We want a small quadcopter toy for beginners aged eight and up, about 100,000 a year. It's a cheap product, so every gram and every minute of assembly counts. We have our own tool shop and assembly lines, so dedicated tooling is fine where the volume pays for it, but line work should stay at simple hand steps and a screwdriver.

It must use our standard cell: 3.7 V, 600 mAh, 43 x 25 x 9 mm, 15 g, on a lead with a two-pin BT2.0 plug. Kids take it out by hand to charge it. It flies with our 2.4 GHz handset, out to 60 m. Our clip-on skids have four 3 mm pegs, up to 4 mm long, on a 44 x 49 mm rectangle under the body (44 along the craft). For the pack, stay within 350 x 350 mm and 80 mm high. Aim for 120 g ready to fly, with 10 g of spare lift under the middle for a later toy camera, even when the cell is down to 3.4 V. Flights should last 0.11 hours, at 17 W on average.

It'll be flown indoors and in calm, dry weather, and it will hit things. Someone will hold it up by its outer edge, so allow 2 N down there. A 10 N push inward on that edge shouldn't bring anything into the blades, and 10 N sideways on a rotor hub mustn't damage the drive. If a rotor is blocked, the motors must stop within a tenth of a second. It should be visible from all round at dusk, with a clear front. It has to pass EN 71-1 and EN IEC 62115.

## Design

## What the cell allows

The cell holds 3.7 V x 0.6 Ah = 2.2 Wh. At 17 W that is 7.8 minutes, and 0.11 h (6.6 minutes) uses 84% of it. Hover power therefore decides the layout.

I add up the masses first: shells and door 48 g, guards 22, rotors 16, motors with holders 25, cell 15, electronics and screws 12. That is 138 g, over the 120 g target, so I size the drive for 138 g, or 148 g with payload.

In hover each rotor lifts 0.34 N. A 140 mm rotor ideally needs 1.0 W for that; at an assumed efficiency of 0.57 it takes 1.8 W, which is 4.2 mN m at 4,100 rpm.

## Three choices that set the shape

| Choice | Taken | Alternative | Why it loses |
|---|---|---|---|
| Rotor | 140 mm, geared | 65 mm, direct | Ideal power goes with 1/diameter: 17 x 140/65 x 0.85 (no gear loss) = 31 W, so 4.3 minutes |
| Motor | hangs in the foot, pinion up | stands over the gear | The can would end about 1 mm under the passing blade, and feet would still be needed |
| Guard | hoop over 141° | full ring | It fits in 350 mm with wider rotor spacing, but the ring is 2.6 times as long, on a craft already too heavy; it comes back if a longer hoop can't keep a finger off the tips |

The rotor axes lie 110 mm from the centre, 155.6 mm from their neighbours, which leaves 15.6 mm between blade circles.

## Torque through one gear stage

The motor is a bought coreless type, 8.5 x 20 mm, giving 0.72 mN m per ampere above 0.12 A idle. At its rated 1.6 A that is 1.07 mN m, far too little to turn the rotor directly. Ten teeth on 64 give 6.4:1.

| At the rotor | Needed | Available |
|---|---|---|
| Hover, 138 g | 4.2 mN m | 5.8 (1.07 x 6.4 x 0.85) |
| Hover, 148 g | 4.5 mN m | 5.8 |
| Full throttle, 5,450 rpm | 7.4 mN m | 7.7 at 2.1 A |

Module 0.3 puts the axes 11.1 mm apart. One holder carries both the motor socket and the shaft tube, so one tool sets that distance. The motor loses an estimated 0.9 W in hover. Fourteen of its 20 mm lie bare in the foot, with slots beside it, a vent in the sole and openings in the pod above.

## A knock on the hub

The shaft is 2 mm steel in two bronze bushes, 11.3 mm apart between centres. Ten newtons near the sleeve's top act 27.2 mm above the upper bush's middle: 272 N mm over 0.785 mm³ is 346 MPa; hardened to bolt class 8.8, this steel yields at about 640 MPa. The bushes see 34 and 24 N. At the hub's very top, 7 mm higher, the stress would be about 435 MPa. Three stays in the foot catch the tube when it is pushed aside.

The gear and the sleeve that carries the propeller are one piece. Torque passes through a flat, and the propeller's screw only holds it down.

## Guards that weigh little

Each guard has a hoop and three channelled spokes, and is held by one screw over a spigot. Two newtons down on the hoop tip it about a heel at the pod's rim: 2 x 66.8/5.6 = 24 N on the screw. Over 3.4 mm of full thread that is about 1 MPa. Near the hoop's ends it tips about the heel and one pad, which doubles both: 2 x 73.6/3.1 = 47 N.

The hoop reaches 11 mm beyond the blade tips, so it meets a wall first. Most of it lies below the blades, however, and does not fence off a finger. It must rise to the blades' height, reach far enough round to keep a finger off the tips, even if that takes the full ring and wider rotor spacing, and stay clear of them at 10 N. A stiffer hoop adds mass four times and takes hover, already at 17 W, over its target, so lift and flight time must then be worked out again.

## Shells without slides

The body parts level at z = 39. Feet, battery bay and screw wells all draw straight down from the lower shell. Twelve screws from below close the body, and eight of them also clamp the motor holders. A stepped lip aligns the seam. The upright band under it takes two light tapes, and a headlight sits in the nose.

| Piece | Material | Process | What it asks |
|---|---|---|---|
| Shells, battery door | ABS | injection moulding | 0.9 mm general skin (1.1 mm on the door), draft, no undercuts |
| Guards, propellers | PP | injection moulding | tough, thin sections; parting along the widest line |
| Main gear | acetal | injection moulding | teeth and bore in one tool half |
| Pinion | PA6 | injection moulding | straight teeth |
| Motor holder | PA6-GF30 | injection moulding | motor socket and shaft tube in one half |
| Nose lens | PC | injection moulding | parting behind the flange |
| Rotor shaft | 23MnB4 steel | cold heading, knurling, hardening, grinding | head and stepped end |
| Bush | sintered bronze | pressing, sintering | plain ring |
| Battery pad | foam | die cutting | flat |
| Flight board | FR4 | two-layer board | all parts on top |

At 100,000 craft a year, and four to eight of most drive pieces in each, dedicated tools pay.

## A cell that comes out by hand

The cell lies in the belly. A foam pad on the door, squeezed from 4 to 3 mm, holds it against the bay's roof. The door's ribs stay 1 mm below it, which leaves room for swelling. The door snaps into the bay's walls on two pivot stubs, swings 110° and closes with a moulded spring latch. That takes about 7 N to free, which children have yet to try.

## Current, wires and a blocked rotor

Hover takes about 4.6 A and full throttle 8.5 A. The BT2.0 pair is rated at 9 A, so that margin is thin, and the pair's heating at full throttle must be measured. The slide switch carries only the logic supply and the headlight; with it off, the motor transistors are held off. Two wires run along each arm to a 3 A plug, against 2.1 A at full throttle. The battery lead is threaded through a tab on the board, which takes the pull off its pads.

A blocked motor would draw up to 7 A. The controller compares the measured current with what the throttle should draw, and is meant to cut the power to all motors within 20 ms. Rotors that aren't blocked would then coast on, and shorting their motors would be too slow: with about 2 kg mm² in the blades, 0.5 ohm and 4.6 mN m per ampere at the rotor (0.72 x 6.4), the speed would only fall to about a third every 0.05 s. So each motor needs a bridge of four transistors, which can also drive it backward; the model has only one transistor and a diode for each as yet. The controller is to hold the braking current at 4.5 A, or 20.7 mN m at the rotor, until the motor's voltage between pulses shows that it stands. Allowing 2.4 kg mm² with gear and winding, that takes 66 ms from 5,450 rpm, and 86 ms with the power cut. The gear teeth see 4.5 x 0.72/1.5 = 2.2 N, less than the 3.4 N of a blocked motor at 7 A. Braking three motors takes 30 W just before they stand. With 0.07 ohm in cell, plug, fuse and shunt, that is 8.4 A from a full cell, but would be 11.8 A at 3.4 V, too much for the BT2.0 pair. So the controller must ease the braking at the end to keep the cell at 8.5 A; that costs less than 1 ms, and at 3.4 V the rotors start slower anyway.

## Assembly and service

1. Press bushes into the holder and the pinion onto the motor; push the motor in, put the shaft up from below and press on the gear.
2. Lower the four drives into the feet; fit switch, board, lens and tapes; plug in and run the motors.
3. Close the body from below, then screw on guards and propellers.
4. Snap in the door with its pad, plug in and insert the cell, then swing the door shut.

A propeller comes off with one screw, and the guard under it with one more. A motor needs the body opened, but its leads unplug.

## Check against the brief

| Target | Verdict |
|---|---|
| 350 x 350 x 80 mm | Met: 318 x 318 x 71 |
| 120 g | Missed: about 138 g |
| 0.11 h at 17 W | 17 W missed once the guards gain mass, since 138 g without payload already takes 4.6 A x 3.7 V = 17 W; 0.11 h to be tested |
| 10 g payload at 3.4 V | To be tested; estimated lift 175 g against 148 g plus what the guards gain. No camera mount yet |
| 60 m | To be tested; 31 mm quarter-wave antenna |
| 2 N down on the edge | To be tested; up to 47 N on the screw |
| 10 N inward, clear of blades | Missed: contact estimated at 9 N on the hoop's middle, 7 N between spokes |
| 10 N on the hub | To be tested; shaft at 346 MPa, about 435 at the hub's very top |
| Motors stop in 0.1 s | Missed as drawn, since free rotors coast on. With the bridges, to be tested from full throttle; 86 ms by calculation, of which the power cut is meant to take 20 ms |
| Standard cell | Met at its nominal size, with about 0.6 mm to spare in length and width; the plug pair matches |
| Skids | To be tested; 3 mm sockets, 4 mm deep, lie at 44 x 49 mm, but are plain, so their grip on the pegs is unproven |
| Visible all round, clear front | Clear front missed as drawn, since the headlight that marks it has a near-black lens, which must become clear. Then to be tested; the tapes run all round |
| EN 71-1, EN IEC 62115 | To be tested; the exposed blade tips are the main risk |
| Simple line work | To be tested; 26 screws and hand fits, but bushes, pinions and gears may need a bench press; if so, you must allow one or have them supplied pressed |
| Cheap | Not costed; parts, tools and line minutes must be priced before release |

The mass and the slender guards pull against each other. Blade contact at 7 to 9 N can't stay, since the cut-off acts only after something is hit, so here the guards come before the mass. With the skin already at 0.9 mm, I see no cheap way to save 18 g: can you accept about 138 g, plus what the guards gain, and more than 17 W in hover?

The model that follows still has the low, slender guards and a near-black lens, and no motor brakes. It can't be released until the lens is made clear, the guards are changed and tested, and the motor brakes are added and tested too.

design.py (build123d, millimetres) builds the pieces and their assembly, and ends with product, the parts list, where each made piece names the folder of its shop programs. Its other words: bodies: what moves as one, the first standing still; joins: how the copies of a body hold; joints: a tree, each at 0 in the pose drawn; after: joints that move first; holds_by: the pair that keeps a setting, or hand, or load; lifted: off the floor for this move; flexible: thin and springy; stops: copies that meet at the end of a range; couples: gears, screws, belts and cables; cables: drawn only; order: each copy with the way it comes from, and how far; show: about six seconds of the product at work; comes_out: pulls right out; limbs: a latch, tab or flap that bends as part of its piece; yearly: how many are made in a year; spec: the ratings, loads, sizes and flows of such a product; drives: what moves each axis; tools: tool points with their payload; balances: it walks, flies, swims or balances; tolerances: datums, sizes and fits that matter, by piece. Part 1 of 2:

FILE: design.py
"""Toy quadcopter with four geared rotors, hoop guards and light tapes. The nose points to +x."""

import cmath
import math
from bisect import bisect
from functools import cache
from itertools import accumulate

from build123d import *


# ---- Layout. On an arm, r runs outward and s across it; heights are above the floor.
ARM = 110  # centre to rotor axis
ARM_ANGLES = (45, 135, 225, 315)  # front left, rear left, rear right, front right
HANDS = (-1, 1, -1, 1)  # 1 turns anticlockwise, seen from above
BLADE_ANGLES = (13, 14, 94, 59)
DRAFT = 1
CORE_DRAFT = 0.6  # on ribs and in bores
SHUT_DRAFT = 3  # where steel shuts on steel

# ---- Tapping screws and their bosses
SCREW_D, SCREW_L, SHORT_SCREW_L = 1.7, 6, 4  # the short ones hold board and switch
HEAD_D, HEAD_H = 3.2, 1.4
PILOT_D, CLEAR_D, HEAD_ROOM_D, BOSS_D, TIP_ROOM = 1.35, 2, 3.6, 3.6, 0.6
GUARD_SCREW_D, GUARD_SCREW_L, GUARD_PILOT_D, GUARD_CLEAR_D, GUARD_WASHER = 2, 7, 1.6, 2.3, (5, 0.4)  # its washer head fits no other seat

# ---- Skin of both shells
WALL = 0.9  # the least that ABS fills
SEAM = 39
BAND = 5.5  # upright wall under the seam, which carries the light tapes
SKIRT, LIP_T, LIP_H, LIP_PLAY, LIP_GAP = 0.5, 0.6, 0.9, 0.1, 0.2  # the upper shell's lip lies in a step of the lower one
WAIST, POD_R, POD_TOP = 39, 15, 45.5
RIM = [(36, 20.3), (45, 15.8), (60, 12), (75, 10), (87, 9.7), (96, 11), (104, 13.9)]  # r, s between waist and pod
# Rows: distance from the centre, height on the arm's axis, how upright at the rim (0 to 1), how flat in the middle.
CREST = ((0, 58.5, 0.65, 2), (20, 57, 0.65, 2), (40, 53.5, 0.7, 2), (60, 49.5, 0.85, 2.2), (85, 46.3, 0.9, 3), (100, POD_TOP, 0.9, 4))
KEEL = ((0, 23, 0.5, 2), (35, 23, 0.5, 2), (60, 27.5, 0.55, 2), (80, 30, 0.6, 2), (100, 31, 0.6, 2))
FOOT = ((0, 3.9, 104), (11, 5.4, 110.5), (22, 6.5, 117), (34, 7.5, 121.5))  # height, radius about the motor, outer r
FOOT_NOSE, FOOT_EDGE = 0.78, 2.2
FOOT_SLOT_W, FOOT_SLOT_R, FOOT_SLOT_S, FOOT_SLOT_FLOOR = 1.5, 100.5, (4, 8.6), 20  # a vent on each side of the motor
SOLE_VENT, SOLE_VENT_R = (4, 2.4), 99.6  # lets air and water out under the motor
ARM_VENT, ARM_VENT_R = (22, 4), 75  # likewise under each arm
BELLY, BELLY_FLOOR, BELLY_CORNER, BELLY_EDGE, BELLY_DRAFT = 62, 18, 8, 2, 4  # underside

# ---- Gearing: one spur stage
MODULE, PINION_TEETH, GEAR_TEETH, SHIFT, BACKLASH = 0.3, 10, 64, 0.45, 0.1
PRESSURE_ANGLE, PINION_ADDENDUM, GEAR_ADDENDUM, DEDENDUM = 20, 0.95, 1.15, 1.65  # long teeth, which mesh from 0.14 under to 0.18 over their centres
RATIO = GEAR_TEETH / PINION_TEETH
CENTRES = MODULE * (PINION_TEETH + GEAR_TEETH) / 2
MOTOR_R = ARM - CENTRES

# ---- Upper shell
GATE_WALL = 1.4  # the dome thickens toward its top, where the melt spreads from the gate
COLUMN_HOLE_D, MOTOR_VENT_D = 7.4, 4
POD_SLOTS = ((94.6, 7.5, 3.2), (98.9, 8.6, 3.4), (103.2, 10, 3.6))  # r, s, length
POD_SLOT_W = 1.5
GILLS = ((55, 9.7, 3.6), (59, 9.1, 3.2), (63, 8.6, 2.8), (67, 8.3, 2.2))  # r, s, length
GILL_W = 1.2
# Two ridges sweep over the dome from opposite arms. Rows: r, s of the ridge's foot, height.
RIDGE = ((-9, 26, -0.2), (3, 18.5, 0.6), (12, 14, 0.9), (22, 11, 0.9), (34, 9.3, 0.8), (50, 7.8, 0.6), (70, 7, -0.2))
RIDGE_FORM, RIDGE_ROOT = ((1.14, 0), (1.02, 0.2), (0.92, 0.72), (0.8, 1), (0.6, 0.75), (0.35, 0.38), (0.08, 0)), 0.3  # shares of s and of the height
TOWER_R, TOWER_TOP = 56, 44  # the screw in each arm, and the height at which its bosses meet
WELL_FLOOR, WELL_D, COLLAR_H, COLLAR_PLAY = 1.2, HEAD_ROOM_D + 2 * WALL + 0.2, 1.2, 0.3
GUARD_SEAT, GUARD_BOSS_H = 46, 3.6
SPIGOT_D, SPIGOT_H, SPIGOT_PLAY = 4, 3.2, 0.2  # the boss of the guard's screw rises into the guard
HEEL_R, HEEL_W = 13.2, 1.6  # a rib that carries the middle spoke at the pod's rim
GUSSETS, GUSSET_L = (-50, 0, 50), 9  # under the pod's top, from the guard's boss to the wall
GUARD_SCREW = 7.6  # outboard of the rotor axis
PEG_AT, PEG_D, PEG_L, PEG_PLAY, PEG_PAD_D = (-2, 5.7), 2.4, 1.8, 0.25, 4.2

# ---- Guard, from the rotor axis and its seat
GUARD_R, GUARD_ANGLE, GUARD_CORNER, HOOP_TAPER = 80, 70.5, 5, 14
DISH_START, DISH_SLOPE, DISH_CURL, DISH_POWER, DROOP = 1, 0.08, 15.5, 7, 0.1
SPOKE = (2.35, 3.3, 2.9, 0.92)  # half width, height above and below the dish, fullness
SPOKE_ROOT, MIDDLE_ROOT, SPOKE_TIP, SPOKE_END = (2.7, 3.4, 0.9, 0.92), (2.7, 3.8, 0.6, 0.92), (2.35, 3.1, 1.9, 0.92), (5.5, 2, 2, 0.65)
HOOP, HOOP_CORNER = (1.25, 3.5, 3.4, 0.6), (2.3, 3.2, 2.6, 0.7)
SPOKE_OFFSET, SPOKE_START, SPOKE_GROWS, MIDDLE_GROWS, SPOKE_TAPERS, SPOKE_FLARE = 2, 4.2, (8, 15), (13.5, 20), (45, 75), 7
CHANNEL_W, CHANNEL_TOP, CHANNEL_START, MIDDLE_CHANNEL_START, CHANNEL_END = 2.9, 2.2, 12, 17, 72  # under each spoke
FORK_R, FORK_GAP, FORK_BACK, FORK_H, FORK_EDGE, FORK_EYE_R = 7.4, 7.8, 4.8, 4.8, 0.9, 3.5

# ---- Propeller, from the top of its hub
HUB_TOP, COLUMN_D, COLUMN_L, PROP_R = 71, 7, 23.5, 70
# Rows: radius, leading edge y and z, trailing edge y and z, thickness.
BLADE = ((0, 4.6, -1.7, -4.6, -1.7, 2.2), (8, 5.4, -0.7, -8.2, -5.2, 1.4), (15, 5.7, -0.4, -11.8, -7.8, 1.1), (23, 5.8, -0.3, -13.7, -9.2, 1),
         (32, 5.7, -0.3, -12.2, -8.2, 1), (45, 5.4, -0.3, -9.1, -6.3, 0.9), (66, 4.7, -0.3, -4.2, -3, 0.8), (PROP_R, 4.5, -0.3, -3.4, -2.5, 0.8))
BLADE_EDGE, CAMBER, TIP_ROUND = 0.6, 0.05, 4
PROP_SCREW_SEAT, PROP_WEB, SOCKET_PLAY = 4.6, 1.4, 0.1

# ---- Drive
MOTOR_D, MOTOR_L, MOTOR_SHAFT_D, MOTOR_SHAFT_L = 8.5, 20, 1, 5  # coreless size 8520
PINION_BORE = 0.99  # the knurl on the motor's shaft rises to 1.1 and bites into it; drawn plain
MOTOR_FACE = 37  # also the underside of the holder's plate
PRESS = 0.02  # under the knurl, on the diameter
PLATE_T, HOLDER_WALL, SOCKET_L, TUBE_D, TUBE_L, PINION_HOLE_D = 1, 0.8, 6, 6, 12.7, 6.4
MOTOR_RIBS, MOTOR_RIB_W, MOTOR_PRESS, MOTOR_PLAY = 3, 1, 0.1, 0.15  # tight on the ribs, free between them
BUSH_RIBS, BUSH_RIB_W, BUSH_PRESS, BUSH_PLAY = 6, 0.6, 0.04, 0.15  # likewise; tighter would split the tube
EAR_S, EAR_END, EAR_W, EAR_PLAY, EAR_SUNK = 12.2, 13.9, 4, 0.15, 0.7  # two screws in each pod clamp the holder's ears between the shells
BRIDGE_H, BRIDGE_END = 1.2, 8.9  # between their seats the ears are deeper, so that the turning rotor doesn't rock the drive on them
STAYS, STAY_L, STAY_TOP, STAY_PLAY = (-120, 0, 120), 8, 28, 0.1  # ribs in the foot, round the holder's tube
LEDGE_REACH, LEDGE_GAP = 1.3, 0.4  # rib in the foot, under the motor
SHAFT_D, SHAFT_HEAD_D, SHAFT_HEAD_H, END_PLAY = 2, 3.6, 0.8, 0.6
KNURL_D, KNURL_L, NECK_L, KNURL_STEP = 1.8, 6, 12, 0.3  # the knurl rises to 1.95, and so passes the bushes; drawn plain
BUSH_D, BUSH_BORE, BUSH_L, BUSH_PROUD, TUBE_BORE = 4, 2.04, 3, 0.3, 2.9
GEAR_Z = MOTOR_FACE + PLATE_T + BUSH_PROUD
GEAR_HUB, GEAR_W, GEAR_RIM, GEAR_WEB = 0.5, 2, 0.8, 0.8
GEAR_HOLES, GEAR_HOLE_D, GEAR_HOLE_R = 5, 4.4, 5.4
SLEEVE_TOP = HUB_TOP - PROP_SCREW_SEAT - PROP_WEB
SLEEVE_D, FLAT_L, FLAT_AT = 4.4, 5, 1.7  # diameter at its top
SLEEVE_GATE, GATE_RELIEF_D, GATE_RELIEF_H = -1.5, 1.4, 0.6
SHAFT_TOP = 57
SHAFT_Z = MOTOR_FACE - TUBE_L - BUSH_PROUD - END_PLAY  # the bearing face of its head
PINION_Z, PINION_W = 38.3, 3.4
LEAD_IN = 0.3

# ---- Battery bay and door
BAY_REAR, BAY_FRONT, BAY_Y, BAY_ROOF = -27.5, 24.3, 17.5, 31.1  # the cell lies clear of the door's ribs and fingers, with room to swell
BATTERY, BATTERY_AT, BATTERY_OUT = (43, 25, 9), (2.2, -4.4), 20  # drawn down so far, it is well clear of the belly
DIVIDER_Y, DIVIDER_REAR, BATTERY_STOP, BATTERY_STOP_L = 8.9, -13, -20.2, 7
CHEEK_Y, CHEEK_GAP = 5.55, 0.4  # a wall on each side of the latch keeps the cell's lead out of its way
# Windows through the bay's roof and down its walls air the cell; the first lets the board's lead in. Rows: x, y, length, width.
BAY_WINDOWS = ((7.5, 15.4, 12, 9), (-11, -7.2, 11, 28), (11, -7.2, 11, 28), (23.5, -2.5, 7, 16), (-25.7, -11.2, 6.5, 8))
WINDOW_SILL, SPRUE_HOLE_D = 22.5, 5
DOOR_T, DOOR_GAP = 1.1, 0.4
DOOR_TOP = BELLY_FLOOR + DOOR_T
DOOR_FRONT, DOOR_RIB, DOOR_OPEN = 23.5, (1.2, 3.1), 110
DOOR_VENTS, DOOR_VENT = (-15, -11, -7), (2.4, 18)
HINGE_X, HINGE_Z, STUB_D, STUB_L, HINGE_PLAY = 26.8, 20, 2, 1.5, 0.1
FINGER_L, FINGER_W, FINGER_TAPER, FINGER_SLIT, FINGER_ROOM, FINGER_PRESSED = 17, 2.6, 9, 1.1, 1.5, 4.1  # the door's two fingers spring in, and their stubs snap into the bay's walls
LATCH_W, LATCH_T, LATCH_BEND, LATCH_BEND_R, LATCH_TAB = 8, 1.6, (-23.1, 28), 2.25, 14  # 5 N at the tab free the barb, about 7 N with friction
BARB, BARB_W, BARB_H, BARB_RISE, LATCH_PRESSED = 1, 5, 4, 0.3, 8.6  # its tip is raised, since it dips as it draws back
TAB_W, TAB_TRAVEL, TAB_LIP = 14, 1.7, 1.2  # the tab's ears stop on the door's edge before the latch is overstrained
PAD, PAD_X, PAD_CORNER, PAD_SQUEEZE = (24, 18, 4), 8, 2, 1  # soft open-cell foam: about 1.5 N, ten times the cell's weight
SKID_AT, SKID_PEG_D, SKID_SOCKET_L = (22, 24.5), 3, 4
BELLY_VENTS, BELLY_VENT = range(-16, 17, 4), (2.4, 8)  # a row on each side of the bay, the left one broken by the switch
INLET_AT, INLET, BATTERY_PLUG = (-4.5, 12.7), (9, 6, 4), (5, 6, 4)  # BT2.0 pair, pins 2 mm apart

# ---- Switch
SWITCH_Y, SWITCH_PLATE_Z, SWITCH_HOLES, SWITCH_TRAVEL, KNOB = 24, 22, 15, 3, 3
SWITCH_BODY, SWITCH_PLATE, SWITCH_PINS, KNOB_L = (10.6, 5.8, 5), (19.5, 5.8, 0.5), 8, 6

# ---- Nose lens and headlight
LENS_D, LENS_BACK, LENS_L, LENS_CROWN, LENS_BORE_L = 5.4, 33.6, 6.4, 0.8, 4.8
LENS_FLANGE, LENS_FLANGE_T, LENS_PLAY, CRADLE_DEPTH = 7.4, 1, 0.12, 6
LED_D, LED_FLANGE_D, LED_H, LED_LEGS = 3, 3.8, 5.2, 4

# ---- Light tapes, measured along the rim from the nose
TAPE_W, TAPE_T, TAPE_START, TAPE_END_GAP, LED_PITCH, LED_AFTER, TAPE_LEDS = 5, 0.3, 19, 6.5, 26, 12.5, 15
TAPE_Z = SEAM - BAND / 2
TAPE_LED, TAPE_RESISTOR = (3.5, 2.8, 0.8), (1.6, 3.2, 0.55)  # sizes 2835 and 1206
TAIL_NOTCH = (7.4, 4.6)

# ---- Flight board and its sockets
BOARD, BOARD_Z, BOARD_CORNER, BOARD_HOLES = (44, 37, 0.8), 36.5, 2, (19.5, 16)
BOARD_TOP = BOARD_Z + BOARD[2]
MOTOR_SOCKETS = [(18.7, 8.3), (-18.7, 8.3), (-18.7, -8.3), (18.7, -8.3)]
HEADLIGHT_SOCKET, TAPE_SOCKET, SWITCH_SOCKET = (19.2, 0), (-19.2, 0), (-11, 15.6)
BATTERY_PADS, ANTENNA_PAD = ((4.8, 11.8), (8.6, 13)), (12, -16.3)
LEAD_HOLE_Y, LEAD_HOLE_D, LEAD_TAB, LEAD_TAB_R = 21.2, 1.5, (2.4, 11, 23.2), 1  # the battery's lead is threaded through a tab, which takes the pull off its pads
EH = (2.5, 5, 3.8, 6, 2.1)  # JST EH: pitch, length beyond the pins, width, height, plug above it
PICO = (1.25, 3, 3.2, 4.2, 1.4)  # Molex PicoBlade, likewise
PLUG_GRIP = 0.04

# ---- Wires
MOTOR_WIRE, SMALL_WIRE, BATTERY_WIRE, WIRE_BEND = 0.8, 0.6, 1.3, 3.1  # diameters; bend radius in diameters
ANTENNA_L, BATTERY_TABS, TAPE_RAILS = 31, 6.9, 1

UP = (Align.CENTER, Align.CENTER, Align.MIN)
DOWN = (Align.CENTER, Align.CENTER, Align.MAX)
ARMS = [Rot(0, 0, angle) for angle in ARM_ANGLES]


def lean(height, angle=DRAFT):
    return height * math.tan(math.radians(angle))


def post(d, z0, z1, x=0, y=0, draft=DRAFT):
    """A round boss or core pin, d across at z1 and wider toward z0."""
    axis = Plane((x, y, z0), x_dir=(0.6, 0.8, 0), z_dir=(0, 0, z1 - z0))
    return Solid.make_cone(d / 2 + lean(abs(z1 - z0), draft), d / 2, abs(z1 - z0), axis) if draft else Solid.make_cylinder(d / 2, abs(z1 - z0), axis)


def block(size, z0, z1, x=0, y=0, draft=DRAFT, corner=0):
    """A rib, pad or core, of that size at z1 and wider toward z0."""
    more = lean(abs(z1 - z0), draft)
    with BuildPart() as part:
        with BuildSketch(Plane((x, y, z0), x_dir=(1, 0, 0), z_dir=(0, 0, z1 - z0))):
            if corner == size[0] / 2:
                SlotOverall(size[1] + 2 * more, size[0] + 2 * more, 90)
            elif corner:
                RectangleRounded(size[0] + 2 * more, size[1] + 2 * more, corner + more)
            else:
                Rectangle(size[0] + 2 * more, size[1] + 2 * more)
        extrude(amount=abs(z1 - z0), taper=draft)
    return part.part.solid()


def on_arms(shapes):
    return [arm * shape for arm in ARMS for shape in shapes]


def between(rows, x):
    """The row at x, on curves that pass through the given rows, never overshoot them and start level."""
    if x >= rows[-1][0]:
        return rows[-1][1:]
    rates = [[(v - u) / (b[0] - a[0]) for u, v in zip(a[1:], b[1:])] for a, b in zip(rows, rows[1:])]
    level = [0] * len(rates[0])
    slopes = [level, *([2 * p * q / (p + q) if p * q > 0 else 0 for p, q in zip(a, b)] for a, b in zip(rates, rates[1:])), level]
    k = bisect([row[0] for row in rows], x) - 1
    step = rows[k + 1][0] - rows[k][0]
    t = (x - rows[k][0]) / step
    return [(1 + 2 * t) * (1 - t) ** 2 * a + t * (1 - t) ** 2 * step * p + t * t * (3 - 2 * t) * b + t * t * (t - 1) * step * q
            for a, b, p, q in zip(rows[k][1:], rows[k + 1][1:], slopes[k], slopes[k + 1])]


def steps(a, b, count):
    return [a + (b - a) * k / count for k in range(count + 1)]


# ---------------------------------------------------------------- the skin


@cache
def rim_line():
    """The seam's outline on one side of an arm, from the waist to the pod."""
    corner = WAIST / math.sqrt(2)
    points = [Vector(*p) for p in [(corner, corner), *RIM, (ARM, POD_R)]]
    run = [0, *accumulate((b - a).length for a, b in zip(points, points[1:]))]
    return Edge.make_spline(points, [Vector(1, -1).normalized(), Vector(1, 0)], parameters=run, scale=False)


@cache
def rim_point(share, inset=0.0):
    """A point on that outline, as r + s j."""
    point, way = rim_line().position_at(share), rim_line().tangent_at(share)
    return complex(point.X, point.Y) - 1j * complex(way.X, way.Y) * inset


def round_rim(distance, out):
    """The point that far along the seam from the nose, anticlockwise, and that far outside it, as x + y j."""
    side = rim_line().length
    half = side + math.pi / 2 * POD_R
    arm, along = divmod(distance, 2 * half)
    near = min(along, 2 * half - along)
    point = rim_point(near / side, -out) if near < side else ARM + (POD_R + out) * cmath.exp(1j * (half - near) / POD_R)
    return (point.conjugate() if along < half else point) * cmath.exp(1j * math.radians(ARM_ANGLES[int(arm)]))


def rim_band(outer, inner, z0, z1):
    """An upright wall that follows the seam, between two distances inside it; without inner, all that it encloses."""
    def plan(inset):
        side = Edge.make_spline([Vector(p.real, p.imag) for p in (rim_point(share, inset) for share in steps(0, 1, 32))])
        end = Edge.make_three_point_arc((ARM, POD_R - inset), (ARM + POD_R - inset, 0), (ARM, inset - POD_R))
        return Wire(on_arms([side, side.mirror(Plane.XZ), end]))

    return Solid.extrude(Pos(0, 0, z0) * Face(plan(outer), [plan(inner)] if inner else []), (0, 0, z1 - z0))


@cache
def skin_rule(rows, wall):
    """The height and the inset at which the curved skin starts, and the point on it over or under r + s j."""
    way = 1 if rows[0][1] > SEAM else -1
    base, inset = (SEAM, wall) if way > 0 else (SEAM - BAND + 0.6 * wall, wall + lean(BAND))
    squares = [rim_point(share, inset) ** 2 for share in steps(0, 1, 240)]  # squared, the waist is a line of symmetry
    reach = [p.real for p in squares]

    def lifted(point):
        square = point**2
        k = min(max(bisect(reach, abs(square.real)), 1), len(reach) - 1)
        share = min((abs(square.real) - reach[k - 1]) / (reach[k] - reach[k - 1]), 1)
        across = min(abs(square.imag) / (squares[k - 1].imag + (squares[k].imag - squares[k - 1].imag) * share), 1)
        top, upright, flat = between(rows, abs(point))
        rise = (upright - 1 + math.sqrt((1 - upright) ** 2 + 4 * upright * (1 - across**flat))) / (2 * upright)
        return Vector(point.real, point.imag, base + (top - way * wall - base) * rise)

    return base, inset, lifted


@cache
def hull(rows, wall=0.0):
    """The X-shaped body above the seam (CREST) or below it (KEEL); with wall, the room inside it.
    Half an arm is lofted through sections that fan out from the waist to the pod, mirrored, and closed by the pod's round end."""
    base, inset, lifted = skin_rule(rows, wall)
    sections = []
    for share in steps(0, 1, 28):
        edge = rim_point(share, inset)
        ridge = edge.real - edge.imag**2 / edge.real * (1 - share**2)
        sections.append([*(lifted(ridge + (edge - ridge) * math.sin(turn)) for turn in steps(0, math.pi / 2, 20)[:-1]), Vector(edge.real, edge.imag, base)])
    side = [Face.make_surface_from_array_of_points(sections, tol=0.008, min_deg=3, max_deg=3)]
    if base < SEAM:
        low = side[0].edges().sort_by(Axis.Z)[-1]
        high = Edge.make_spline([Vector(p.real, p.imag, SEAM) for p in (rim_point(share, wall) for share in steps(0, 1, 16))])
        side += Shell.make_loft([Wire([low]), Wire([high])], ruled=True).faces()
    pod = [Face.revolve(face.edges().sort_by(Axis.X)[-1], -180, Axis((ARM, 0, 0), (0, 0, 1))) for face in side]
    skin = Shell(on_arms([*side, *(face.mirror(Plane.XZ) for face in side), *pod]))
    seam = [e for e in skin.edges() if all(abs((e @ t).Z - SEAM) < 1e-4 for t in (0, 0.5, 1))]
    return Solid(Shell([*skin.faces(), Face(Wire(seam))])).fix()


def ridges(wall=0.0):
    """The two ridges on the dome, steep outside and running out toward its middle; with wall, the room under them."""
    lifted, sections = skin_rule(CREST, wall)[2], []
    for r in steps(RIDGE[0][0], RIDGE[-1][0], 20):
        s, height = between(RIDGE, r)
        crest = [lifted(complex(r, s * across)) + Vector(0, 0, (height + RIDGE_ROOT) * up - RIDGE_ROOT) for across, up in RIDGE_FORM]
        under = [crest[-1], *(Vector(r, p.Y, crest[0].Z - 1.5) for p in (crest[-1], crest[0])), crest[0]]
        sections.append(Wire([Edge.make_spline(crest, parameters=[RIDGE_FORM[0][0] - across for across, _ in RIDGE_FORM]), *(Edge.make_line(a, b) for a, b in zip(under, under[1:]))]))
    return [arm * Solid.make_loft(sections) for arm in ARMS[1::2]]


@cache
def foot(wall=0.0):
    """The fin under a pod, in which the motor hangs; with wall, the room inside it."""
    with BuildPart() as fin:
        for z, radius, reach in FOOT:
            big, small = radius - wall, FOOT_NOSE * radius - wall
            nose = reach - 1.15 * wall - small
            slant = cmath.exp(1j * math.acos((big - small) / (nose - MOTOR_R)))
            a, b = MOTOR_R + big * slant, nose + small * slant
            with BuildSketch(Plane.XY.offset(z or wall)):
                with BuildLine():
                    ThreePointArc((a.real, a.imag), (MOTOR_R - big, 0), (a.real, -a.imag))
                    Line((a.real, -a.imag), (b.real, -b.imag))
                    ThreePointArc((b.real, -b.imag), (nose + small, 0), (b.real, b.imag))
                    Line((b.real, b.imag), (a.real, a.imag))
                make_face()
        loft()
        fillet(fin.faces().sort_by(Axis.Z)[0].edges(), FOOT_EDGE - wall)
    return fin.part.solid()


def belly(wall=0.0):
    with BuildPart() as box:
        add(block((BELLY - 2 * wall,) * 2, SEAM - BAND + 1, BELLY_FLOOR + wall, draft=BELLY_DRAFT, corner=BELLY_CORNER - wall))
        fillet(box.faces().sort_by(Axis.Z)[0].edges(), BELLY_EDGE - wall)
    return box.part.solid()


def hollowed(outer, room):
    """The shell between a body and the room inside it, both open at the seam."""
    lids = [[f for f in body.faces().filter_by(GeomType.PLANE) if abs(f.center().Z - SEAM) < 1e-3 and abs(f.normal_at().Z) > 0.99] for body in (outer, room)]
    walls = [f for body, lid in zip((outer, room), lids) for f in body.faces() if f not in lid]
    return Solid(Shell([*walls, *lids[0][0].cut(*lids[1]).faces()])).fix()


def corners(at):
    return [(x * at[0], y * at[1]) for x, y in ((1, 1), (-1, 1), (-1, -1), (1, -1))]


def pilot(z0, z1, x=0, y=0, d=PILOT_D):
    """The core pin for a tapping screw that enters at z0, with its lead-in."""
    way = math.copysign(1, z1 - z0)
    return post(d, z0, z1, x, y, 0).fuse(post(d - 0.2, z0, z0 + way * 0.6, x, y, 30))


def lens_seat():
    """The room for the nose lens and its lamp, half in each shell."""
    with BuildPart() as seat:
        with BuildSketch(Plane.XY.offset(SEAM)):
            barrel, lamp, tip = LENS_D / 2 + LENS_PLAY, LED_FLANGE_D / 2 + LENS_PLAY, LENS_BACK + LENS_L
            Polygon((LENS_BACK - 2, 0), (tip + 0.5, 0), (tip, barrel), (LENS_BACK + 0.5, barrel), (LENS_BACK + 0.5, lamp), (LENS_BACK - 1.7, lamp), align=None)
        revolve(axis=Axis((0, 0, SEAM), (1, 0, 0)))
    return seat.part.solid()


# ---------------------------------------------------------------- upper shell

EARS, EAR_TOP = [(ARM, side * EAR_S) for side in (1, -1)], MOTOR_FACE + PLATE_T
# For the three screws of each arm: r, s, the seat of the head, and the mouth of the upper shell's boss.
SHELL_SCREWS = [(TOWER_R, 0, TOWER_TOP - WELL_FLOOR, TOWER_TOP), *((r, s, MOTOR_FACE - WELL_FLOOR, EAR_TOP) for r, s in EARS)]
LIP_OUT, LIP_IN = SKIRT + LIP_PLAY, SKIRT + LIP_PLAY + LIP_T


def pod_bosses(z0):
    """The bosses that reach from z0 down to the holders' ears, each joined to the pod's wall."""
    web = POD_R - LIP_OUT - LIP_T / 2 - EAR_S
    return on_arms([post(BOSS_D, z0, EAR_TOP, r, s, CORE_DRAFT).fuse(block((BOSS_D - 0.8, web), z0, EAR_TOP, r, s + math.copysign(web / 2, s), CORE_DRAFT)) for r, s in EARS])


@cache
def upper_body():
    with BuildPart() as body:
        add(hull(CREST))
        add(ridges())
        # Each guard is screwed down on a spigot, and rests on a heel outboard of it and two pads inboard.
        add(on_arms([post(SPIGOT_D, SEAM + 1, GUARD_SEAT + SPIGOT_H, ARM + GUARD_SCREW).fuse(
                         block((HEEL_R - GUARD_SCREW, HEEL_W), SEAM + 1, GUARD_SEAT, ARM + (HEEL_R + GUARD_SCREW) / 2)),
                     *(post(PEG_PAD_D, SEAM + 1, GUARD_SEAT, ARM + PEG_AT[0], side * PEG_AT[1]) for side in (1, -1))]))
    return body.part


@cache
def upper_room():
    with BuildPart() as room:
        add(hull(CREST, WALL))
        add(rim_band(LIP_IN, None, SEAM - 1, CREST[0][1] - GATE_WALL), mode=Mode.INTERSECT)
        add(ridges(WALL))
        add([*on_arms([post(BOSS_D, CREST[0][1], TOWER_TOP, TOWER_R), post(SPIGOT_D - 0.2, GUARD_SEAT, GUARD_SEAT - GUARD_BOSS_H, ARM + GUARD_SCREW)]),
             *pod_bosses(GUARD_SEAT)], mode=Mode.SUBTRACT)
        gusset = block((GUSSET_L, WALL), GUARD_SEAT, GUARD_SEAT - GUARD_BOSS_H + 0.1, GUSSET_L / 2 + 1.2, draft=CORE_DRAFT)
        add(on_arms([Pos(ARM + GUARD_SCREW, 0) * Rot(0, 0, angle) * gusset for angle in GUSSETS]), mode=Mode.SUBTRACT)
    return room.part


@cache
def upper_lip():
    """What hangs below the seam: the lip, which is open at the lens, and the ends of the pods' bosses."""
    with BuildPart() as lip:
        add(rim_band(LIP_OUT, LIP_IN, SEAM - LIP_H, SEAM))
        add(block((4, LENS_FLANGE), SEAM + 1, SEAM - LIP_H - 1, WAIST, draft=0), mode=Mode.SUBTRACT)
        add(pod_bosses(SEAM))
    return lip.part


def upper_cores():
    """What is hollowed from inside: the screws' pilots and the seat of the lens."""
    return [*on_arms([pilot(mouth, head + SCREW_L + TIP_ROOM / 2, r, s) for r, s, head, mouth in SHELL_SCREWS]), lens_seat()]


def upper_slots():
    """The slots in the pods and the gills in the arms."""
    return on_arms([block((width, length), CREST[2][1], SEAM + 1, r, side * s, 0, width / 2)
                    for rows, width in ((POD_SLOTS, POD_SLOT_W), (GILLS, GILL_W)) for r, s, length in rows for side in (1, -1)])


def upper_holes():
    """The holes for the columns, the motors' vents and the guards' pegs and screws."""
    holes = [post(d, GUARD_SEAT + 1, POD_TOP - 2, r, draft=SHUT_DRAFT) for d, r in ((COLUMN_HOLE_D, ARM), (MOTOR_VENT_D, MOTOR_R))]
    pegs = [post(PEG_D + PEG_PLAY - 0.2, GUARD_SEAT + 0.5, POD_TOP - 2, ARM + PEG_AT[0], side * PEG_AT[1], SHUT_DRAFT) for side in (1, -1)]
    # The pilot is blind, so that no screw reaches the gear under it.
    return on_arms([*holes, *pegs, pilot(GUARD_SEAT + SPIGOT_H, GUARD_SEAT + FORK_H - GUARD_SCREW_L - TIP_ROOM, ARM + GUARD_SCREW, d=GUARD_PILOT_D)])


def make_upper_shell():
    with BuildPart() as shell:
        add(hollowed(upper_body(), upper_room()))
        add(upper_lip())
        add(upper_cores(), mode=Mode.SUBTRACT)
        add([*upper_slots(), *upper_holes()], mode=Mode.SUBTRACT)
    return shell.part


# ---------------------------------------------------------------- lower shell

BAY_MID, BAY_L = (BAY_REAR + BAY_FRONT) / 2, BAY_FRONT - BAY_REAR
BAY_LEAN = lean(BAY_ROOF - BELLY_FLOOR)
SWITCH_SCREWS = [(side * SWITCH_HOLES / 2, SWITCH_Y) for side in (1, -1)]
FLANGE_X, FLANGE_POCKET = LENS_BACK + LENS_FLANGE_T / 2, (LENS_FLANGE_T + 2 * LENS_PLAY, LENS_FLANGE + 2 * LENS_PLAY)
KNUCKLE_R = HINGE_Z - BELLY_FLOOR
POCKET_FRONT = HINGE_X + KNUCKLE_R * math.tan(math.radians(DOOR_OPEN / 2))  # the open door's fingers meet this edge
STAY_BORE = TUBE_D + 2 * lean(STAY_TOP - MOTOR_FACE + TUBE_L) + 2 * STAY_PLAY


def knuckle_pockets(wall=0.0):
    """The rooms for the door's knuckles, ahead of the bay; with wall, their housings."""
    top, width, rear = HINGE_Z + KNUCKLE_R + HINGE_PLAY, DOOR_GAP + FINGER_W + FINGER_ROOM, BAY_FRONT - 1 + wall
    front = POCKET_FRONT - lean(top - BELLY_FLOOR) + wall
    return [block((front - rear, width + 2 * wall), BELLY_FLOOR - 1, top + wall, (front + rear) / 2, side * (BAY_Y - lean(top - BELLY_FLOOR) - width / 2)) for side in (1, -1)]


@cache
def lower_body():
    with BuildPart() as body:
        add(hull(KEEL))
        add([belly(), *on_arms([foot()])])
    return body.part


@cache
def lower_room():
    low = BELLY_FLOOR - 1
    with BuildPart() as room:
        add(hull(KEEL, WALL))
        add([belly(WALL), *on_arms([foot(WALL)])])
        add(rim_band(SKIRT, None, SEAM - LIP_H - LIP_GAP, SEAM))
        # The battery bay, with the board's posts on its roof
        add(block((BAY_L + 2 * (WALL - BAY_LEAN), 2 * (BAY_Y + WALL - BAY_LEAN)), low, BAY_ROOF + WALL, BAY_MID), mode=Mode.SUBTRACT)
        add([*knuckle_pockets(WALL), *(post(BOSS_D, BAY_ROOF, BOARD_Z, *at) for at in corners(BOARD_HOLES))], mode=Mode.SUBTRACT)
        # Bosses for the switch, the skids' pegs and the shell screws
        add([*(post(BOSS_D, low, SWITCH_PLATE_Z, *at) for at in SWITCH_SCREWS),
             *(post(SKID_PEG_D + 2 * WALL, low, BELLY_FLOOR + SKID_SOCKET_L + WALL, *at) for at in corners(SKID_AT)),
             *on_arms([post(WELL_D, low, SEAM, TOWER_R), *(post(WELL_D + 0.2, SEAM - 2 * BAND, MOTOR_FACE + EAR_SUNK, *at) for at in EARS)])], mode=Mode.SUBTRACT)
        # In each foot, three stays take the side load off the holder's tube, and a ledge keeps the motor in its socket.
        stay = block((STAY_L, WALL), 0, STAY_TOP, (STAY_BORE + STAY_L) / 2, draft=CORE_DRAFT)
        ledge = block((MOTOR_D, WALL), 0, MOTOR_FACE - MOTOR_L - LEDGE_GAP, MOTOR_R - MOTOR_D + LEDGE_REACH, draft=CORE_DRAFT)
        add(on_arms([ledge, *(Pos(ARM, 0) * Rot(0, 0, angle) * stay for angle in STAYS)]), mode=Mode.SUBTRACT)
        # The cradle for the flange of the lens
        add(block([size + 2 * WALL for size in FLANGE_POCKET], low, SEAM, FLANGE_X, draft=CORE_DRAFT), mode=Mode.SUBTRACT)
    return room.part


def lower_towers():
    """The inner screw bosses above the seam, each with a collar that centres the upper shell."""
    top = TOWER_TOP + COLLAR_H
    return on_arms([post(WELL_D - 2 * lean(top - SEAM), SEAM, top, TOWER_R).cut(post(BOSS_D + COLLAR_PLAY, top, TOWER_TOP, TOWER_R, draft=3))])


def screw_wells():
    return on_arms([post(HEAD_ROOM_D, BELLY_FLOOR + 4, head, r, s).fuse(post(CLEAR_D, head, head + WELL_FLOOR, r, s, 0)) for r, s, head, _ in SHELL_SCREWS])


def foot_slots():
    """The vents beside the motors, through the feet and the pods' floors."""
    inner, outer = FOOT_SLOT_S
    return on_arms([block((FOOT_SLOT_W, outer - inner), SEAM - BAND + 1, FOOT_SLOT_FLOOR, FOOT_SLOT_R, side * (inner + outer) / 2, CORE_DRAFT) for side in (1, -1)])


def tail_notch():
    """The way in for the tapes' wires."""
    return block((4, TAIL_NOTCH[0]), SEAM + 1, SEAM - TAIL_NOTCH[1], -WAIST, draft=SHUT_DRAFT)


def bay_windows():
    """The gaps in the bay's walls: the one whose sill the latch catches, the windows, and the seats of the door's stubs."""
    high, seat = BAY_ROOF + 2, (STUB_D + HINGE_PLAY, STUB_L + 0.6)
    return [block((4, BARB_W + 2), high, BELLY_FLOOR + WALL, BAY_REAR - 0.2, draft=SHUT_DRAFT),
            *(block(size, high, WINDOW_SILL, x, y, SHUT_DRAFT, 1) for x, y, *size in BAY_WINDOWS),
            *(block(seat, HINGE_Z + KNUCKLE_R + 2 * WALL, BELLY_FLOOR + WALL, HINGE_X, side * (BAY_Y - 0.2 + seat[1] / 2), SHUT_DRAFT) for side in (1, -1))]


def lower_cores():
    """What is hollowed from inside: the seats of the holders' ears and of the lens, the stays' lead-in, pilots, the tail notch and the bay's windows."""
    return [*on_arms([block((EAR_W + 2 * EAR_PLAY, 2 * (EAR_END + EAR_PLAY)), MOTOR_FACE + EAR_SUNK + 0.1, MOTOR_FACE, ARM, draft=SHUT_DRAFT, corner=1.2)]),
            *on_arms([post(STAY_BORE - 0.4, STAY_TOP + 0.2, STAY_TOP - 1.2, ARM, draft=30)]),
            *(pilot(BOARD_Z, BAY_ROOF + WALL, *at) for at in corners(BOARD_HOLES)),
            *(pilot(SWITCH_PLATE_Z, BELLY_FLOOR, *at) for at in SWITCH_SCREWS),
            lens_seat(), block(FLANGE_POCKET, SEAM + 1, SEAM - CRADLE_DEPTH, FLANGE_X, draft=CORE_DRAFT),
            tail_notch(), *bay_windows()]


def bay():
    """The battery bay with its ribs and the room for the latch."""
    low, high = BELLY_FLOOR - 1, BAY_ROOF + 2 * WALL
    with BuildPart() as room:
        add(block((BAY_L - 2 * BAY_LEAN, 2 * (BAY_Y - BAY_LEAN)), low, BAY_ROOF, BAY_MID))
        # The divider and the battery's stop end where the shut door lies.
        add([block((BAY_FRONT + 1 - DIVIDER_REAR, WALL), BAY_ROOF + 1, DOOR_TOP, (BAY_FRONT + 1 + DIVIDER_REAR) / 2, DIVIDER_Y, CORE_DRAFT),
             block((WALL, BATTERY_STOP_L), BAY_ROOF + 1, DOOR_TOP, BATTERY_STOP, -CHEEK_Y - BATTERY_STOP_L / 2, CORE_DRAFT)], mode=Mode.SUBTRACT)
        rear, front = BAY_REAR - 1, BATTERY_STOP + WALL / 2
        add([block((front - rear, WALL), BAY_ROOF + 1, DOOR_TOP + CHEEK_GAP, (front + rear) / 2, side * CHEEK_Y, CORE_DRAFT) for side in (1, -1)], mode=Mode.SUBTRACT)
        add(knuckle_pockets())
        add(block((8, LATCH_W + 1), BAY_ROOF - 1, high, BAY_REAR + 4.6, 0, SHUT_DRAFT))
    return room.part.solid()


def lower_openings():
    """What is hollowed from below: the bay, screw wells, skid sockets, vents and the slot of the switch."""
    low, high = BELLY_FLOOR - 1, BELLY_FLOOR + 2 * WALL
    return [bay(), *screw_wells(), *on_arms([block(SOLE_VENT, -1, 2 * WALL, SOLE_VENT_R, 0, SHUT_DRAFT, 1), block(ARM_VENT, KEEL[0][1], SEAM - BAND, ARM_VENT_R, 0, SHUT_DRAFT, 1.8)]),
            *(post(SKID_PEG_D, low, BELLY_FLOOR + SKID_SOCKET_L, *at, CORE_DRAFT) for at in corners(SKID_AT)),
            *(block(BELLY_VENT, low, high, x, side * SWITCH_Y, SHUT_DRAFT, 1) for x in BELLY_VENTS for side in (1, -1) if side < 0 or abs(x) > SWITCH_PLATE[0] / 2),
            block((KNOB + SWITCH_TRAVEL + 0.8, KNOB + 0.6), low, high, 0, SWITCH_Y, SHUT_DRAFT, 0.3)]


def make_lower_shell():
    with BuildPart() as shell:
        add(hollowed(lower_body(), lower_room()))
        add([*lower_cores(), *foot_slots()], mode=Mode.SUBTRACT)
        add(lower_towers())
        add(lower_openings(), mode=Mode.SUBTRACT)
        add(post(SPRUE_HOLE_D, BAY_ROOF - 1, BAY_ROOF + 2 * WALL, draft=0), mode=Mode.SUBTRACT)
    return shell.part


# ---------------------------------------------------------------- guard


def dish(point):
    """The height of the guard's middle surface over x + y j: it rises to the hoop and droops outward."""
    return DISH_START + DISH_SLOPE * abs(point) + DISH_CURL * (abs(point) / GUARD_R) ** DISH_POWER - DROOP * point.real


def blend(a, b, share):
    share = min(max(share, 0), 1)
    return [u + (v - u) * share * share * (3 - 2 * share) for u, v in zip(a, b)]


def bar_section(point, across, size):
    """An upright section of a spoke or the hoop: four rounded quarters with draft from the dish, where it is widest."""
    half, above, below, full = size

    def spot(side, rise):
        at = point + across * side
        return Vector(at.real, at.imag, dish(at) + rise)

    edges = []
    for side, rise in ((1, above), (-1, above), (-1, -below), (1, -below)):
        quarter = [spot(side * half, 0), spot(side * (half - lean(abs(rise) * full, 2)), rise * full), spot(side * half * full, rise), spot(0, rise)]
        edges.append(Edge.make_bezier(*(quarter if side * rise > 0 else quarter[::-1])))
    return Wire(edges)


def bar(*runs):
    """One solid through runs of sections, each of which starts where the last one ends."""
    runs = [[bar_section(*row) for row in run] for run in runs]
    return Solid(Shell([Face(runs[0][0]), *(face for run in runs for face in Shell.make_loft(run).faces()), Face(runs[-1][-1])])).fix()


def spoke_size(along, root=SPOKE_ROOT, grows=SPOKE_GROWS):
    """A spoke deepens as soon as it is clear of the pod, and tapers toward the hoop."""
    deep = blend(root, SPOKE, (along - grows[0]) / (grows[1] - grows[0]))
    return blend(deep, SPOKE_TIP, (along - SPOKE_TAPERS[0]) / (SPOKE_TAPERS[1] - SPOKE_TAPERS[0]))


SIDE_WAY = cmath.exp(1j * cmath.phase(cmath.rect(GUARD_R, math.radians(GUARD_ANGLE)) - SPOKE_OFFSET))


@cache
def guard_body():
    # The outer spokes bend round into the hoop.
    aside = (SPOKE_OFFSET - 1j * SIDE_WAY * GUARD_CORNER) / SIDE_WAY
    straight = math.sqrt((GUARD_R - GUARD_CORNER) ** 2 - aside.imag**2) - aside.real
    centre = (aside + straight) * SIDE_WAY
    start, end = cmath.phase(1j * SIDE_WAY), cmath.phase(centre)
    spoke = [(SPOKE_OFFSET + SIDE_WAY * along, 1j * SIDE_WAY, spoke_size(along + 1)) for along in steps(SPOKE_START, straight, 22)]
    bend, hoop = [], []
    for turn in steps(start, end, 6):
        *size, inward = blend((*spoke_size(straight + 1), 0), (*HOOP_CORNER, HOOP_CORNER[0] - HOOP[0]), (turn - start) / (end - start))
        bend.append((centre + cmath.rect(GUARD_CORNER - inward, turn), cmath.rect(1, turn), size))
    for turn in steps(end, -end, 40):
        size = blend(HOOP_CORNER, HOOP, GUARD_R * (end - abs(turn)) / HOOP_TAPER)
        hoop.append((cmath.rect(GUARD_R - size[0] + HOOP[0], turn), cmath.rect(1, turn), size))
    back = [[(point.conjugate(), across.conjugate(), size) for point, across, size in run[::-1]] for run in (bend, spoke)]
    middle = [(complex(x), 1j, blend(spoke_size(x, MIDDLE_ROOT, MIDDLE_GROWS), SPOKE_END, (x - GUARD_R + SPOKE_FLARE) / SPOKE_FLARE)) for x in steps(GUARD_SCREW + 1.6, GUARD_R, 35)]
    with BuildPart() as guard:
        # The fork lies round the propeller's column.
        with BuildSketch() as fork:
            with BuildLine():
                for radius in (FORK_R, FORK_GAP / 2):
                    CenterArc((0, 0), radius, -90, 180)
                for side in (1, -1):
                    Polyline((0, side * FORK_R), (-FORK_BACK, side * FORK_R), (-FORK_BACK, side * FORK_GAP / 2), (0, side * FORK_GAP / 2))
            make_face()
            with Locations(Location((GUARD_SCREW, 0), 180)):
                Circle(FORK_EYE_R)
            fillet([v for v in fork.vertices() if v.X < -1 or 1 < v.X < GUARD_SCREW and abs(v.Y) > 1], 1)
        extrude(amount=FORK_H)
        fillet(guard.faces().sort_by(Axis.Z)[-1].edges(), FORK_EDGE)
        add([post(PEG_D - 0.2, 0, -PEG_L, PEG_AT[0], side * PEG_AT[1], SHUT_DRAFT) for side in (1, -1)])
        add(bar(spoke, bend, hoop, *back).fuse(bar(middle)))
        # A flat under the middle spoke lies on the pod's heel.
        add(block((HEEL_R + 0.3 - GUARD_SCREW, HEEL_W + 1.4), DISH_START, 0, (HEEL_R + 0.3 + GUARD_SCREW) / 2, draft=0))
        add(post(GUARD_CLEAR_D, SPIGOT_H, FORK_H, GUARD_SCREW, draft=0), mode=Mode.SUBTRACT)
    return guard.part


@cache
def guard_cores():
    """The hollow under each spoke, and the socket for the pod's spigot."""
    def section(point, across):
        spots = [(point + across * half, rise) for half, rise in ((CHANNEL_W / 2 + lean(4), -4), (CHANNEL_W / 2, CHANNEL_TOP - 1), (0, CHANNEL_TOP))]
        a, b, top = (Vector(p.real, p.imag, dish(p) + rise) for p, rise in spots)
        d, c = (Vector(q.real, q.imag, dish(q) + rise) for q, rise in ((2 * point - p, rise) for p, rise in spots[:2]))
        return Wire([Edge.make_line(a, b), Edge.make_spline([b, top, c], [(b - a) * 0.6 + (top - b), (d - c) * 0.6 + (c - top)]), Edge.make_line(c, d), Edge.make_line(d, a)])

    return [*(Solid.make_loft([section(start + way * along, 1j * way) for along in steps(first, CHANNEL_END, 12)])
              for start, way, first in ((0, 1, MIDDLE_CHANNEL_START), *((SPOKE_OFFSET, way, CHANNEL_START) for way in (SIDE_WAY, SIDE_WAY.conjugate())))),
            post(SPIGOT_D + SPIGOT_PLAY, -1, SPIGOT_H, GUARD_SCREW).fuse(post(SPIGOT_D, -0.1, 0.8, GUARD_SCREW, draft=30))]


def make_guard():
    with BuildPart() as guard:
        add(guard_body())
        add(guard_cores(), mode=Mode.SUBTRACT)
    return guard.part


# ---------------------------------------------------------------- propellers


def blade_lines(hand):
    """For each section from tip to tip: its two edges, the control point of its camber line, and its thickness."""
    radii = [*steps(0, PROP_R - TIP_ROUND, 22), *(PROP_R - TIP_ROUND * share for share in (0.5, 0.17, 0))]
    lines = []
    for x in [-r for r in radii[:0:-1]] + radii:
        lead_y, lead_z, trail_y, trail_z, thick = between(BLADE, abs(x))
        side = hand if x >= 0 else -hand
        lead, trail = Vector(x, side * lead_y, lead_z), Vector(x, side * trail_y, trail_z)
        kept = math.sqrt(1 - (max(abs(x) - PROP_R + TIP_ROUND, 0) / (1.1 * TIP_ROUND)) ** 2)
        middle, half = (lead + trail) / 2, (lead - trail) * (side * kept / 2)
        lines.append((middle + half, middle + Vector(0, 0, 4 * CAMBER * half.length * min(abs(x) / BLADE[1][0], 1)), middle - half, thick))
    return lines


def sleeve(play=0.0, length=SLEEVE_TOP - GEAR_Z):
    """The gear's sleeve below its top, with the flat that drives the propeller."""
    with BuildPart() as part:
        add(post(SLEEVE_D + play, -length, 0, draft=CORE_DRAFT))
        add(block((2 * SLEEVE_D, 2), 1, -FLAT_L + 3 * play, 0, FLAT_AT + play / 2 + 1 + lean(FLAT_L, CORE_DRAFT), CORE_DRAFT), mode=Mode.SUBTRACT)
    return part.part.solid()


def propeller_socket():
    """The hollow of the column, which fits the sleeve and clears the scar of its gate."""
    mouth, floor = SLEEVE_D + SOCKET_PLAY, SLEEVE_TOP - HUB_TOP
    relief = post(GATE_RELIEF_D, floor, floor + GATE_RELIEF_H, 0, SLEEVE_GATE).cut(propeller_well())
    return (Pos(0, 0, floor) * sleeve(SOCKET_PLAY, COLUMN_L)).fuse(post(mouth, -COLUMN_L - 0.2, -COLUMN_L + 0.7, draft=30), relief)


def propeller_well():
    """The well for the screw's head, and its hole."""
    return post(HEAD_ROOM_D - 0.2, 1, -PROP_SCREW_SEAT).fuse(post(CLEAR_D, -PROP_SCREW_SEAT, SLEEVE_TOP - HUB_TOP, draft=0))


@cache
def propeller_body(hand):
    edge = Vector(0, 0, BLADE_EDGE / 2)
    sections = []
    for a, middle, b, thick in blade_lines(hand):
        bulge = Vector(0, 0, thick - BLADE_EDGE / 2)
        sections.append(Wire([Edge.make_bezier(a + edge, middle + bulge, b + edge), Edge.make_line(b + edge, b - edge),
                              Edge.make_bezier(b - edge, middle - bulge, a - edge), Edge.make_line(a - edge, a + edge)]))
    with BuildPart() as propeller:
        with BuildSketch(Plane.YZ):
            hub, level = COLUMN_D / 2, BLADE[0][2]
            Polygon((0, 0), (0, -COLUMN_L), (hub - lean(COLUMN_L + level, CORE_DRAFT), -COLUMN_L), (hub, level), (hub - 0.1, -LEAD_IN), (hub - 0.1 - LEAD_IN, 0), align=None)
        revolve(axis=Axis.Z)
        add(Solid.make_loft(sections))
    return propeller.part


def make_propeller(hand):
    with BuildPart() as propeller:
        add(propeller_body(hand))
        add([propeller_socket(), propeller_well()], mode=Mode.SUBTRACT)
    return propeller.part


def make_propeller_cw():
    return make_propeller(-1)


def make_propeller_ccw():
    return make_propeller(1)


# ---------------------------------------------------------------- drive


def toothed(count, shift, addendum, thinner):
    """A disc with involute teeth, one of them on +x."""
    angle, pitch = math.radians(PRESSURE_ANGLE), MODULE * count / 2
    base, root, tip = pitch * math.cos(angle), pitch - MODULE * (DEDENDUM - shift), pitch + MODULE * (addendum + shift)

    def flank(radius, tooth, side):
        roll = math.acos(min(base / radius, 1))
        half = (math.pi / 2 + 2 * shift * math.tan(angle) - thinner / MODULE) / count + math.tan(angle) - angle - math.tan(roll) + roll
        point = cmath.rect(radius, 2 * math.pi * tooth / count + side * half)
        return point.real, point.imag

    low, edges = max(base, root), []
    for tooth in range(count):
        edges += [Edge.make_three_point_arc(*(flank(r, tooth, side) for r in steps(low, tip, 2))) for side in (-1, 1)]
        edges += [Edge.make_line(flank(tip, tooth, -1), flank(tip, tooth, 1)), Edge.make_line(flank(root, tooth, 1), flank(root, tooth + 1, -1))]
        if root < base:
            edges += [Edge.make_line(flank(root, tooth, side), flank(base, tooth, side)) for side in (-1, 1)]
    return Face(Wire(edges))


def seat(d, z0, z1, x=0):
    """A plain bore for a press fit, with a lead-in at z0."""
    return post(d, z0, z1, x, 0, 0).fuse(post(d - 0.2, z0, z0 + math.copysign(LEAD_IN + 0.2, z1 - z0), x, 0, 30))


GEAR_RIM_R = MODULE * (GEAR_TEETH / 2 - DEDENDUM - SHIFT) - GEAR_RIM
GEAR_WEB_TOP = GEAR_HUB + (GEAR_W + GEAR_WEB) / 2

def gear_bore():
    """It is centred by the shaft's ground part and gripped by the knurl. Its floor is closed, and stops the press with the whole of the shaft's end."""
    top = SHAFT_TOP - GEAR_Z
    with BuildPart() as bore:
        with BuildSketch(Plane.XZ):
            wide, narrow = (SHAFT_D - PRESS) / 2, (KNURL_D - PRESS) / 2
            Polygon((0, top), (0, 0), (wide + LEAD_IN / 2, 0), (wide, LEAD_IN), (wide, top - NECK_L + END_PLAY), (narrow, top - KNURL_L), (narrow, top), align=None)
        revolve(axis=Axis.Z)
    return bore.part.solid()


def make_main_gear():
    with BuildPart() as gear:
        with BuildSketch(Plane.XY.offset(GEAR_HUB)):
            add(toothed(GEAR_TEETH, -SHIFT, GEAR_ADDENDUM, BACKLASH))
            Circle(GEAR_RIM_R, mode=Mode.SUBTRACT)
        extrude(amount=GEAR_W)
        with BuildSketch(Plane.XY.offset(GEAR_WEB_TOP)):
            Circle(GEAR_RIM_R)
            with PolarLocations(GEAR_HOLE_R, GEAR_HOLES):
                Circle(GEAR_HOLE_D / 2, mode=Mode.SUBTRACT)
        extrude(amount=-GEAR_WEB)
        add(post(BUSH_D, GEAR_WEB_TOP, 0))
        with Locations((0, 0, SLEEVE_TOP - GEAR_Z)):
            add(sleeve(0, SLEEVE_TOP - GEAR_Z - GEAR_WEB_TOP))
        chamfer(gear.faces().sort_by(Axis.Z)[-1].edges(), LEAD_IN / 2)
        add([gear_bore(), pilot(SLEEVE_TOP - GEAR_Z, SLEEVE_TOP - GEAR_Z + PROP_WEB - SCREW_L - TIP_ROOM)], mode=Mode.SUBTRACT)
    return gear.part


def make_pinion():
    with BuildPart() as pinion:
        with BuildSketch():
            add(toothed(PINION_TEETH, SHIFT, PINION_ADDENDUM, 0))
        extrude(amount=PINION_W)
        add([seat(PINION_BORE, end, PINION_W / 2) for end in (0, PINION_W)], mode=Mode.SUBTRACT)
    return pinion.part


def make_rotor_shaft():
    """Hardened, and ground where it runs. Its origin is the bearing face of the head; the thinner end is knurled."""
    top = SHAFT_TOP - SHAFT_Z
    with BuildPart() as shaft:
        with BuildSketch(Plane.XZ):
            Polygon((0, top), (0, 0), (SHAFT_D / 2, 0), (SHAFT_D / 2, top - NECK_L - KNURL_STEP), (KNURL_D / 2, top - NECK_L), (KNURL_D / 2, top), align=None)
        revolve(axis=Axis.Z)
        chamfer(shaft.edges().sort_by(Axis.Z)[-1], LEAD_IN / 2)
        Cylinder(SHAFT_HEAD_D / 2, SHAFT_HEAD_H, align=DOWN)
        fillet(shaft.edges().sort_by(Axis.Z)[0], LEAD_IN)
    return shaft.part


def make_bush():
    with BuildPart() as bush:
        Cylinder(BUSH_D / 2, BUSH_L, align=UP)
        Hole(BUSH_BORE / 2)
        chamfer(bush.edges().filter_by(GeomType.CIRCLE), LEAD_IN / 2)
    return bush.part


def motor_seat():
    """A tapered bore with straight ribs, which grip the motor's can."""
    with BuildPart() as bore:
        add(post(MOTOR_D + MOTOR_PLAY, -SOCKET_L, 0))
        with PolarLocations(MOTOR_D / 2, MOTOR_RIBS):
            add(block((MOTOR_RIB_W, MOTOR_RIB_W), 0, -SOCKET_L), mode=Mode.SUBTRACT)
        add(seat(MOTOR_D - MOTOR_PRESS, -SOCKET_L, 0))
    return bore.part.solid().translate((-CENTRES, 0, 0))


def bush_seat(mouth, way):
    """A bore from that height, up or down to a shoulder, with narrow ribs that the bush crushes.
    The gear's hub and the shaft's head keep the bushes from working out."""
    floor = mouth + way * (BUSH_L - BUSH_PROUD)
    with BuildPart() as bore:
        add(post(BUSH_D + BUSH_PLAY, mouth, floor, draft=0))
        with PolarLocations(BUSH_D / 2, BUSH_RIBS):
            add(block((1, BUSH_RIB_W), mouth, floor, draft=0), mode=Mode.SUBTRACT)
        add(seat(BUSH_D - BUSH_PRESS, mouth, floor))
    return bore.part.solid()


def make_motor_holder():
    """Its origin is on the rotor axis, in the underside of the plate."""
    mouth = MOTOR_D + MOTOR_PLAY + 2 * lean(SOCKET_L)
    socket = mouth + 2 * HOLDER_WALL
    with BuildPart() as holder:
        with BuildSketch():
            Circle(TUBE_D / 2 + 0.3)
            with Locations((-CENTRES, 0)):
                Circle(socket / 2 + 0.25)
            with Locations((-CENTRES / 2, 0)):
                Rectangle(CENTRES, TUBE_D - 1.2)
            RectangleRounded(EAR_W, 2 * EAR_END, 1.4)
        extrude(amount=PLATE_T, taper=-SHUT_DRAFT)
        add([post(socket, 0, -SOCKET_L, -CENTRES), post(TUBE_D, 0, -TUBE_L)])
        add(block((EAR_W - 2 * lean(BRIDGE_H), 2 * BRIDGE_END), 0, -BRIDGE_H))
        add(block((CENTRES - MOTOR_D / 2, HOLDER_WALL), 0, -SOCKET_L + 1, -(CENTRES - MOTOR_D / 2) / 2))
        # The motor goes in from below, up to the plate; a bush goes into each end of the tube, down to a shoulder.
        add([motor_seat(), post(PINION_HOLE_D, 0, PLATE_T, -CENTRES)], mode=Mode.SUBTRACT)
        add([bush_seat(PLATE_T, -1), bush_seat(-TUBE_L, 1), post(TUBE_BORE, -TUBE_L, 0)], mode=Mode.SUBTRACT)
        with Locations(*((0, side * EAR_S, PLATE_T) for side in (1, -1))):
            Hole(CLEAR_D / 2)
    return holder.part


# ---------------------------------------------------------------- door, pad, lens and board

LATCH_FACE = BAY_REAR + DOOR_GAP
DOOR_Y = BAY_Y - DOOR_GAP


def hairpin(inset):
    """The latch seen from the side: its outline or, inset by its thickness, the gap between its legs."""
    (x, z), radius = LATCH_BEND, LATCH_BEND_R - inset
    slant = math.atan2(x - LATCH_BEND_R - LATCH_FACE, z - DOOR_TOP)
    rear, front = (x - radius * math.cos(slant), z + radius * math.sin(slant)), (x + radius, z)
    foot, heel = LATCH_FACE + inset, x + radius + lean(z - DOOR_TOP, SHUT_DRAFT)
    with BuildSketch() as side:
        with BuildLine():
            ThreePointArc(rear, (x, z + radius), front)
            Polyline(front, (heel, DOOR_TOP), (heel + lean(DOOR_T) * bool(inset), BELLY_FLOOR), (heel + 0.1 * bool(inset), LATCH_TAB - inset),
                     (foot - 0.1 * bool(inset), LATCH_TAB - inset), (foot, DOOR_TOP), rear)
        make_face()
    return side.sketch


def latch_gap():
    with BuildPart() as gap:
        with BuildSketch(Plane.XZ):
            add(hairpin(LATCH_T))
        extrude(amount=LATCH_W / 2 + 0.5, both=True)
    return gap.part.solid()
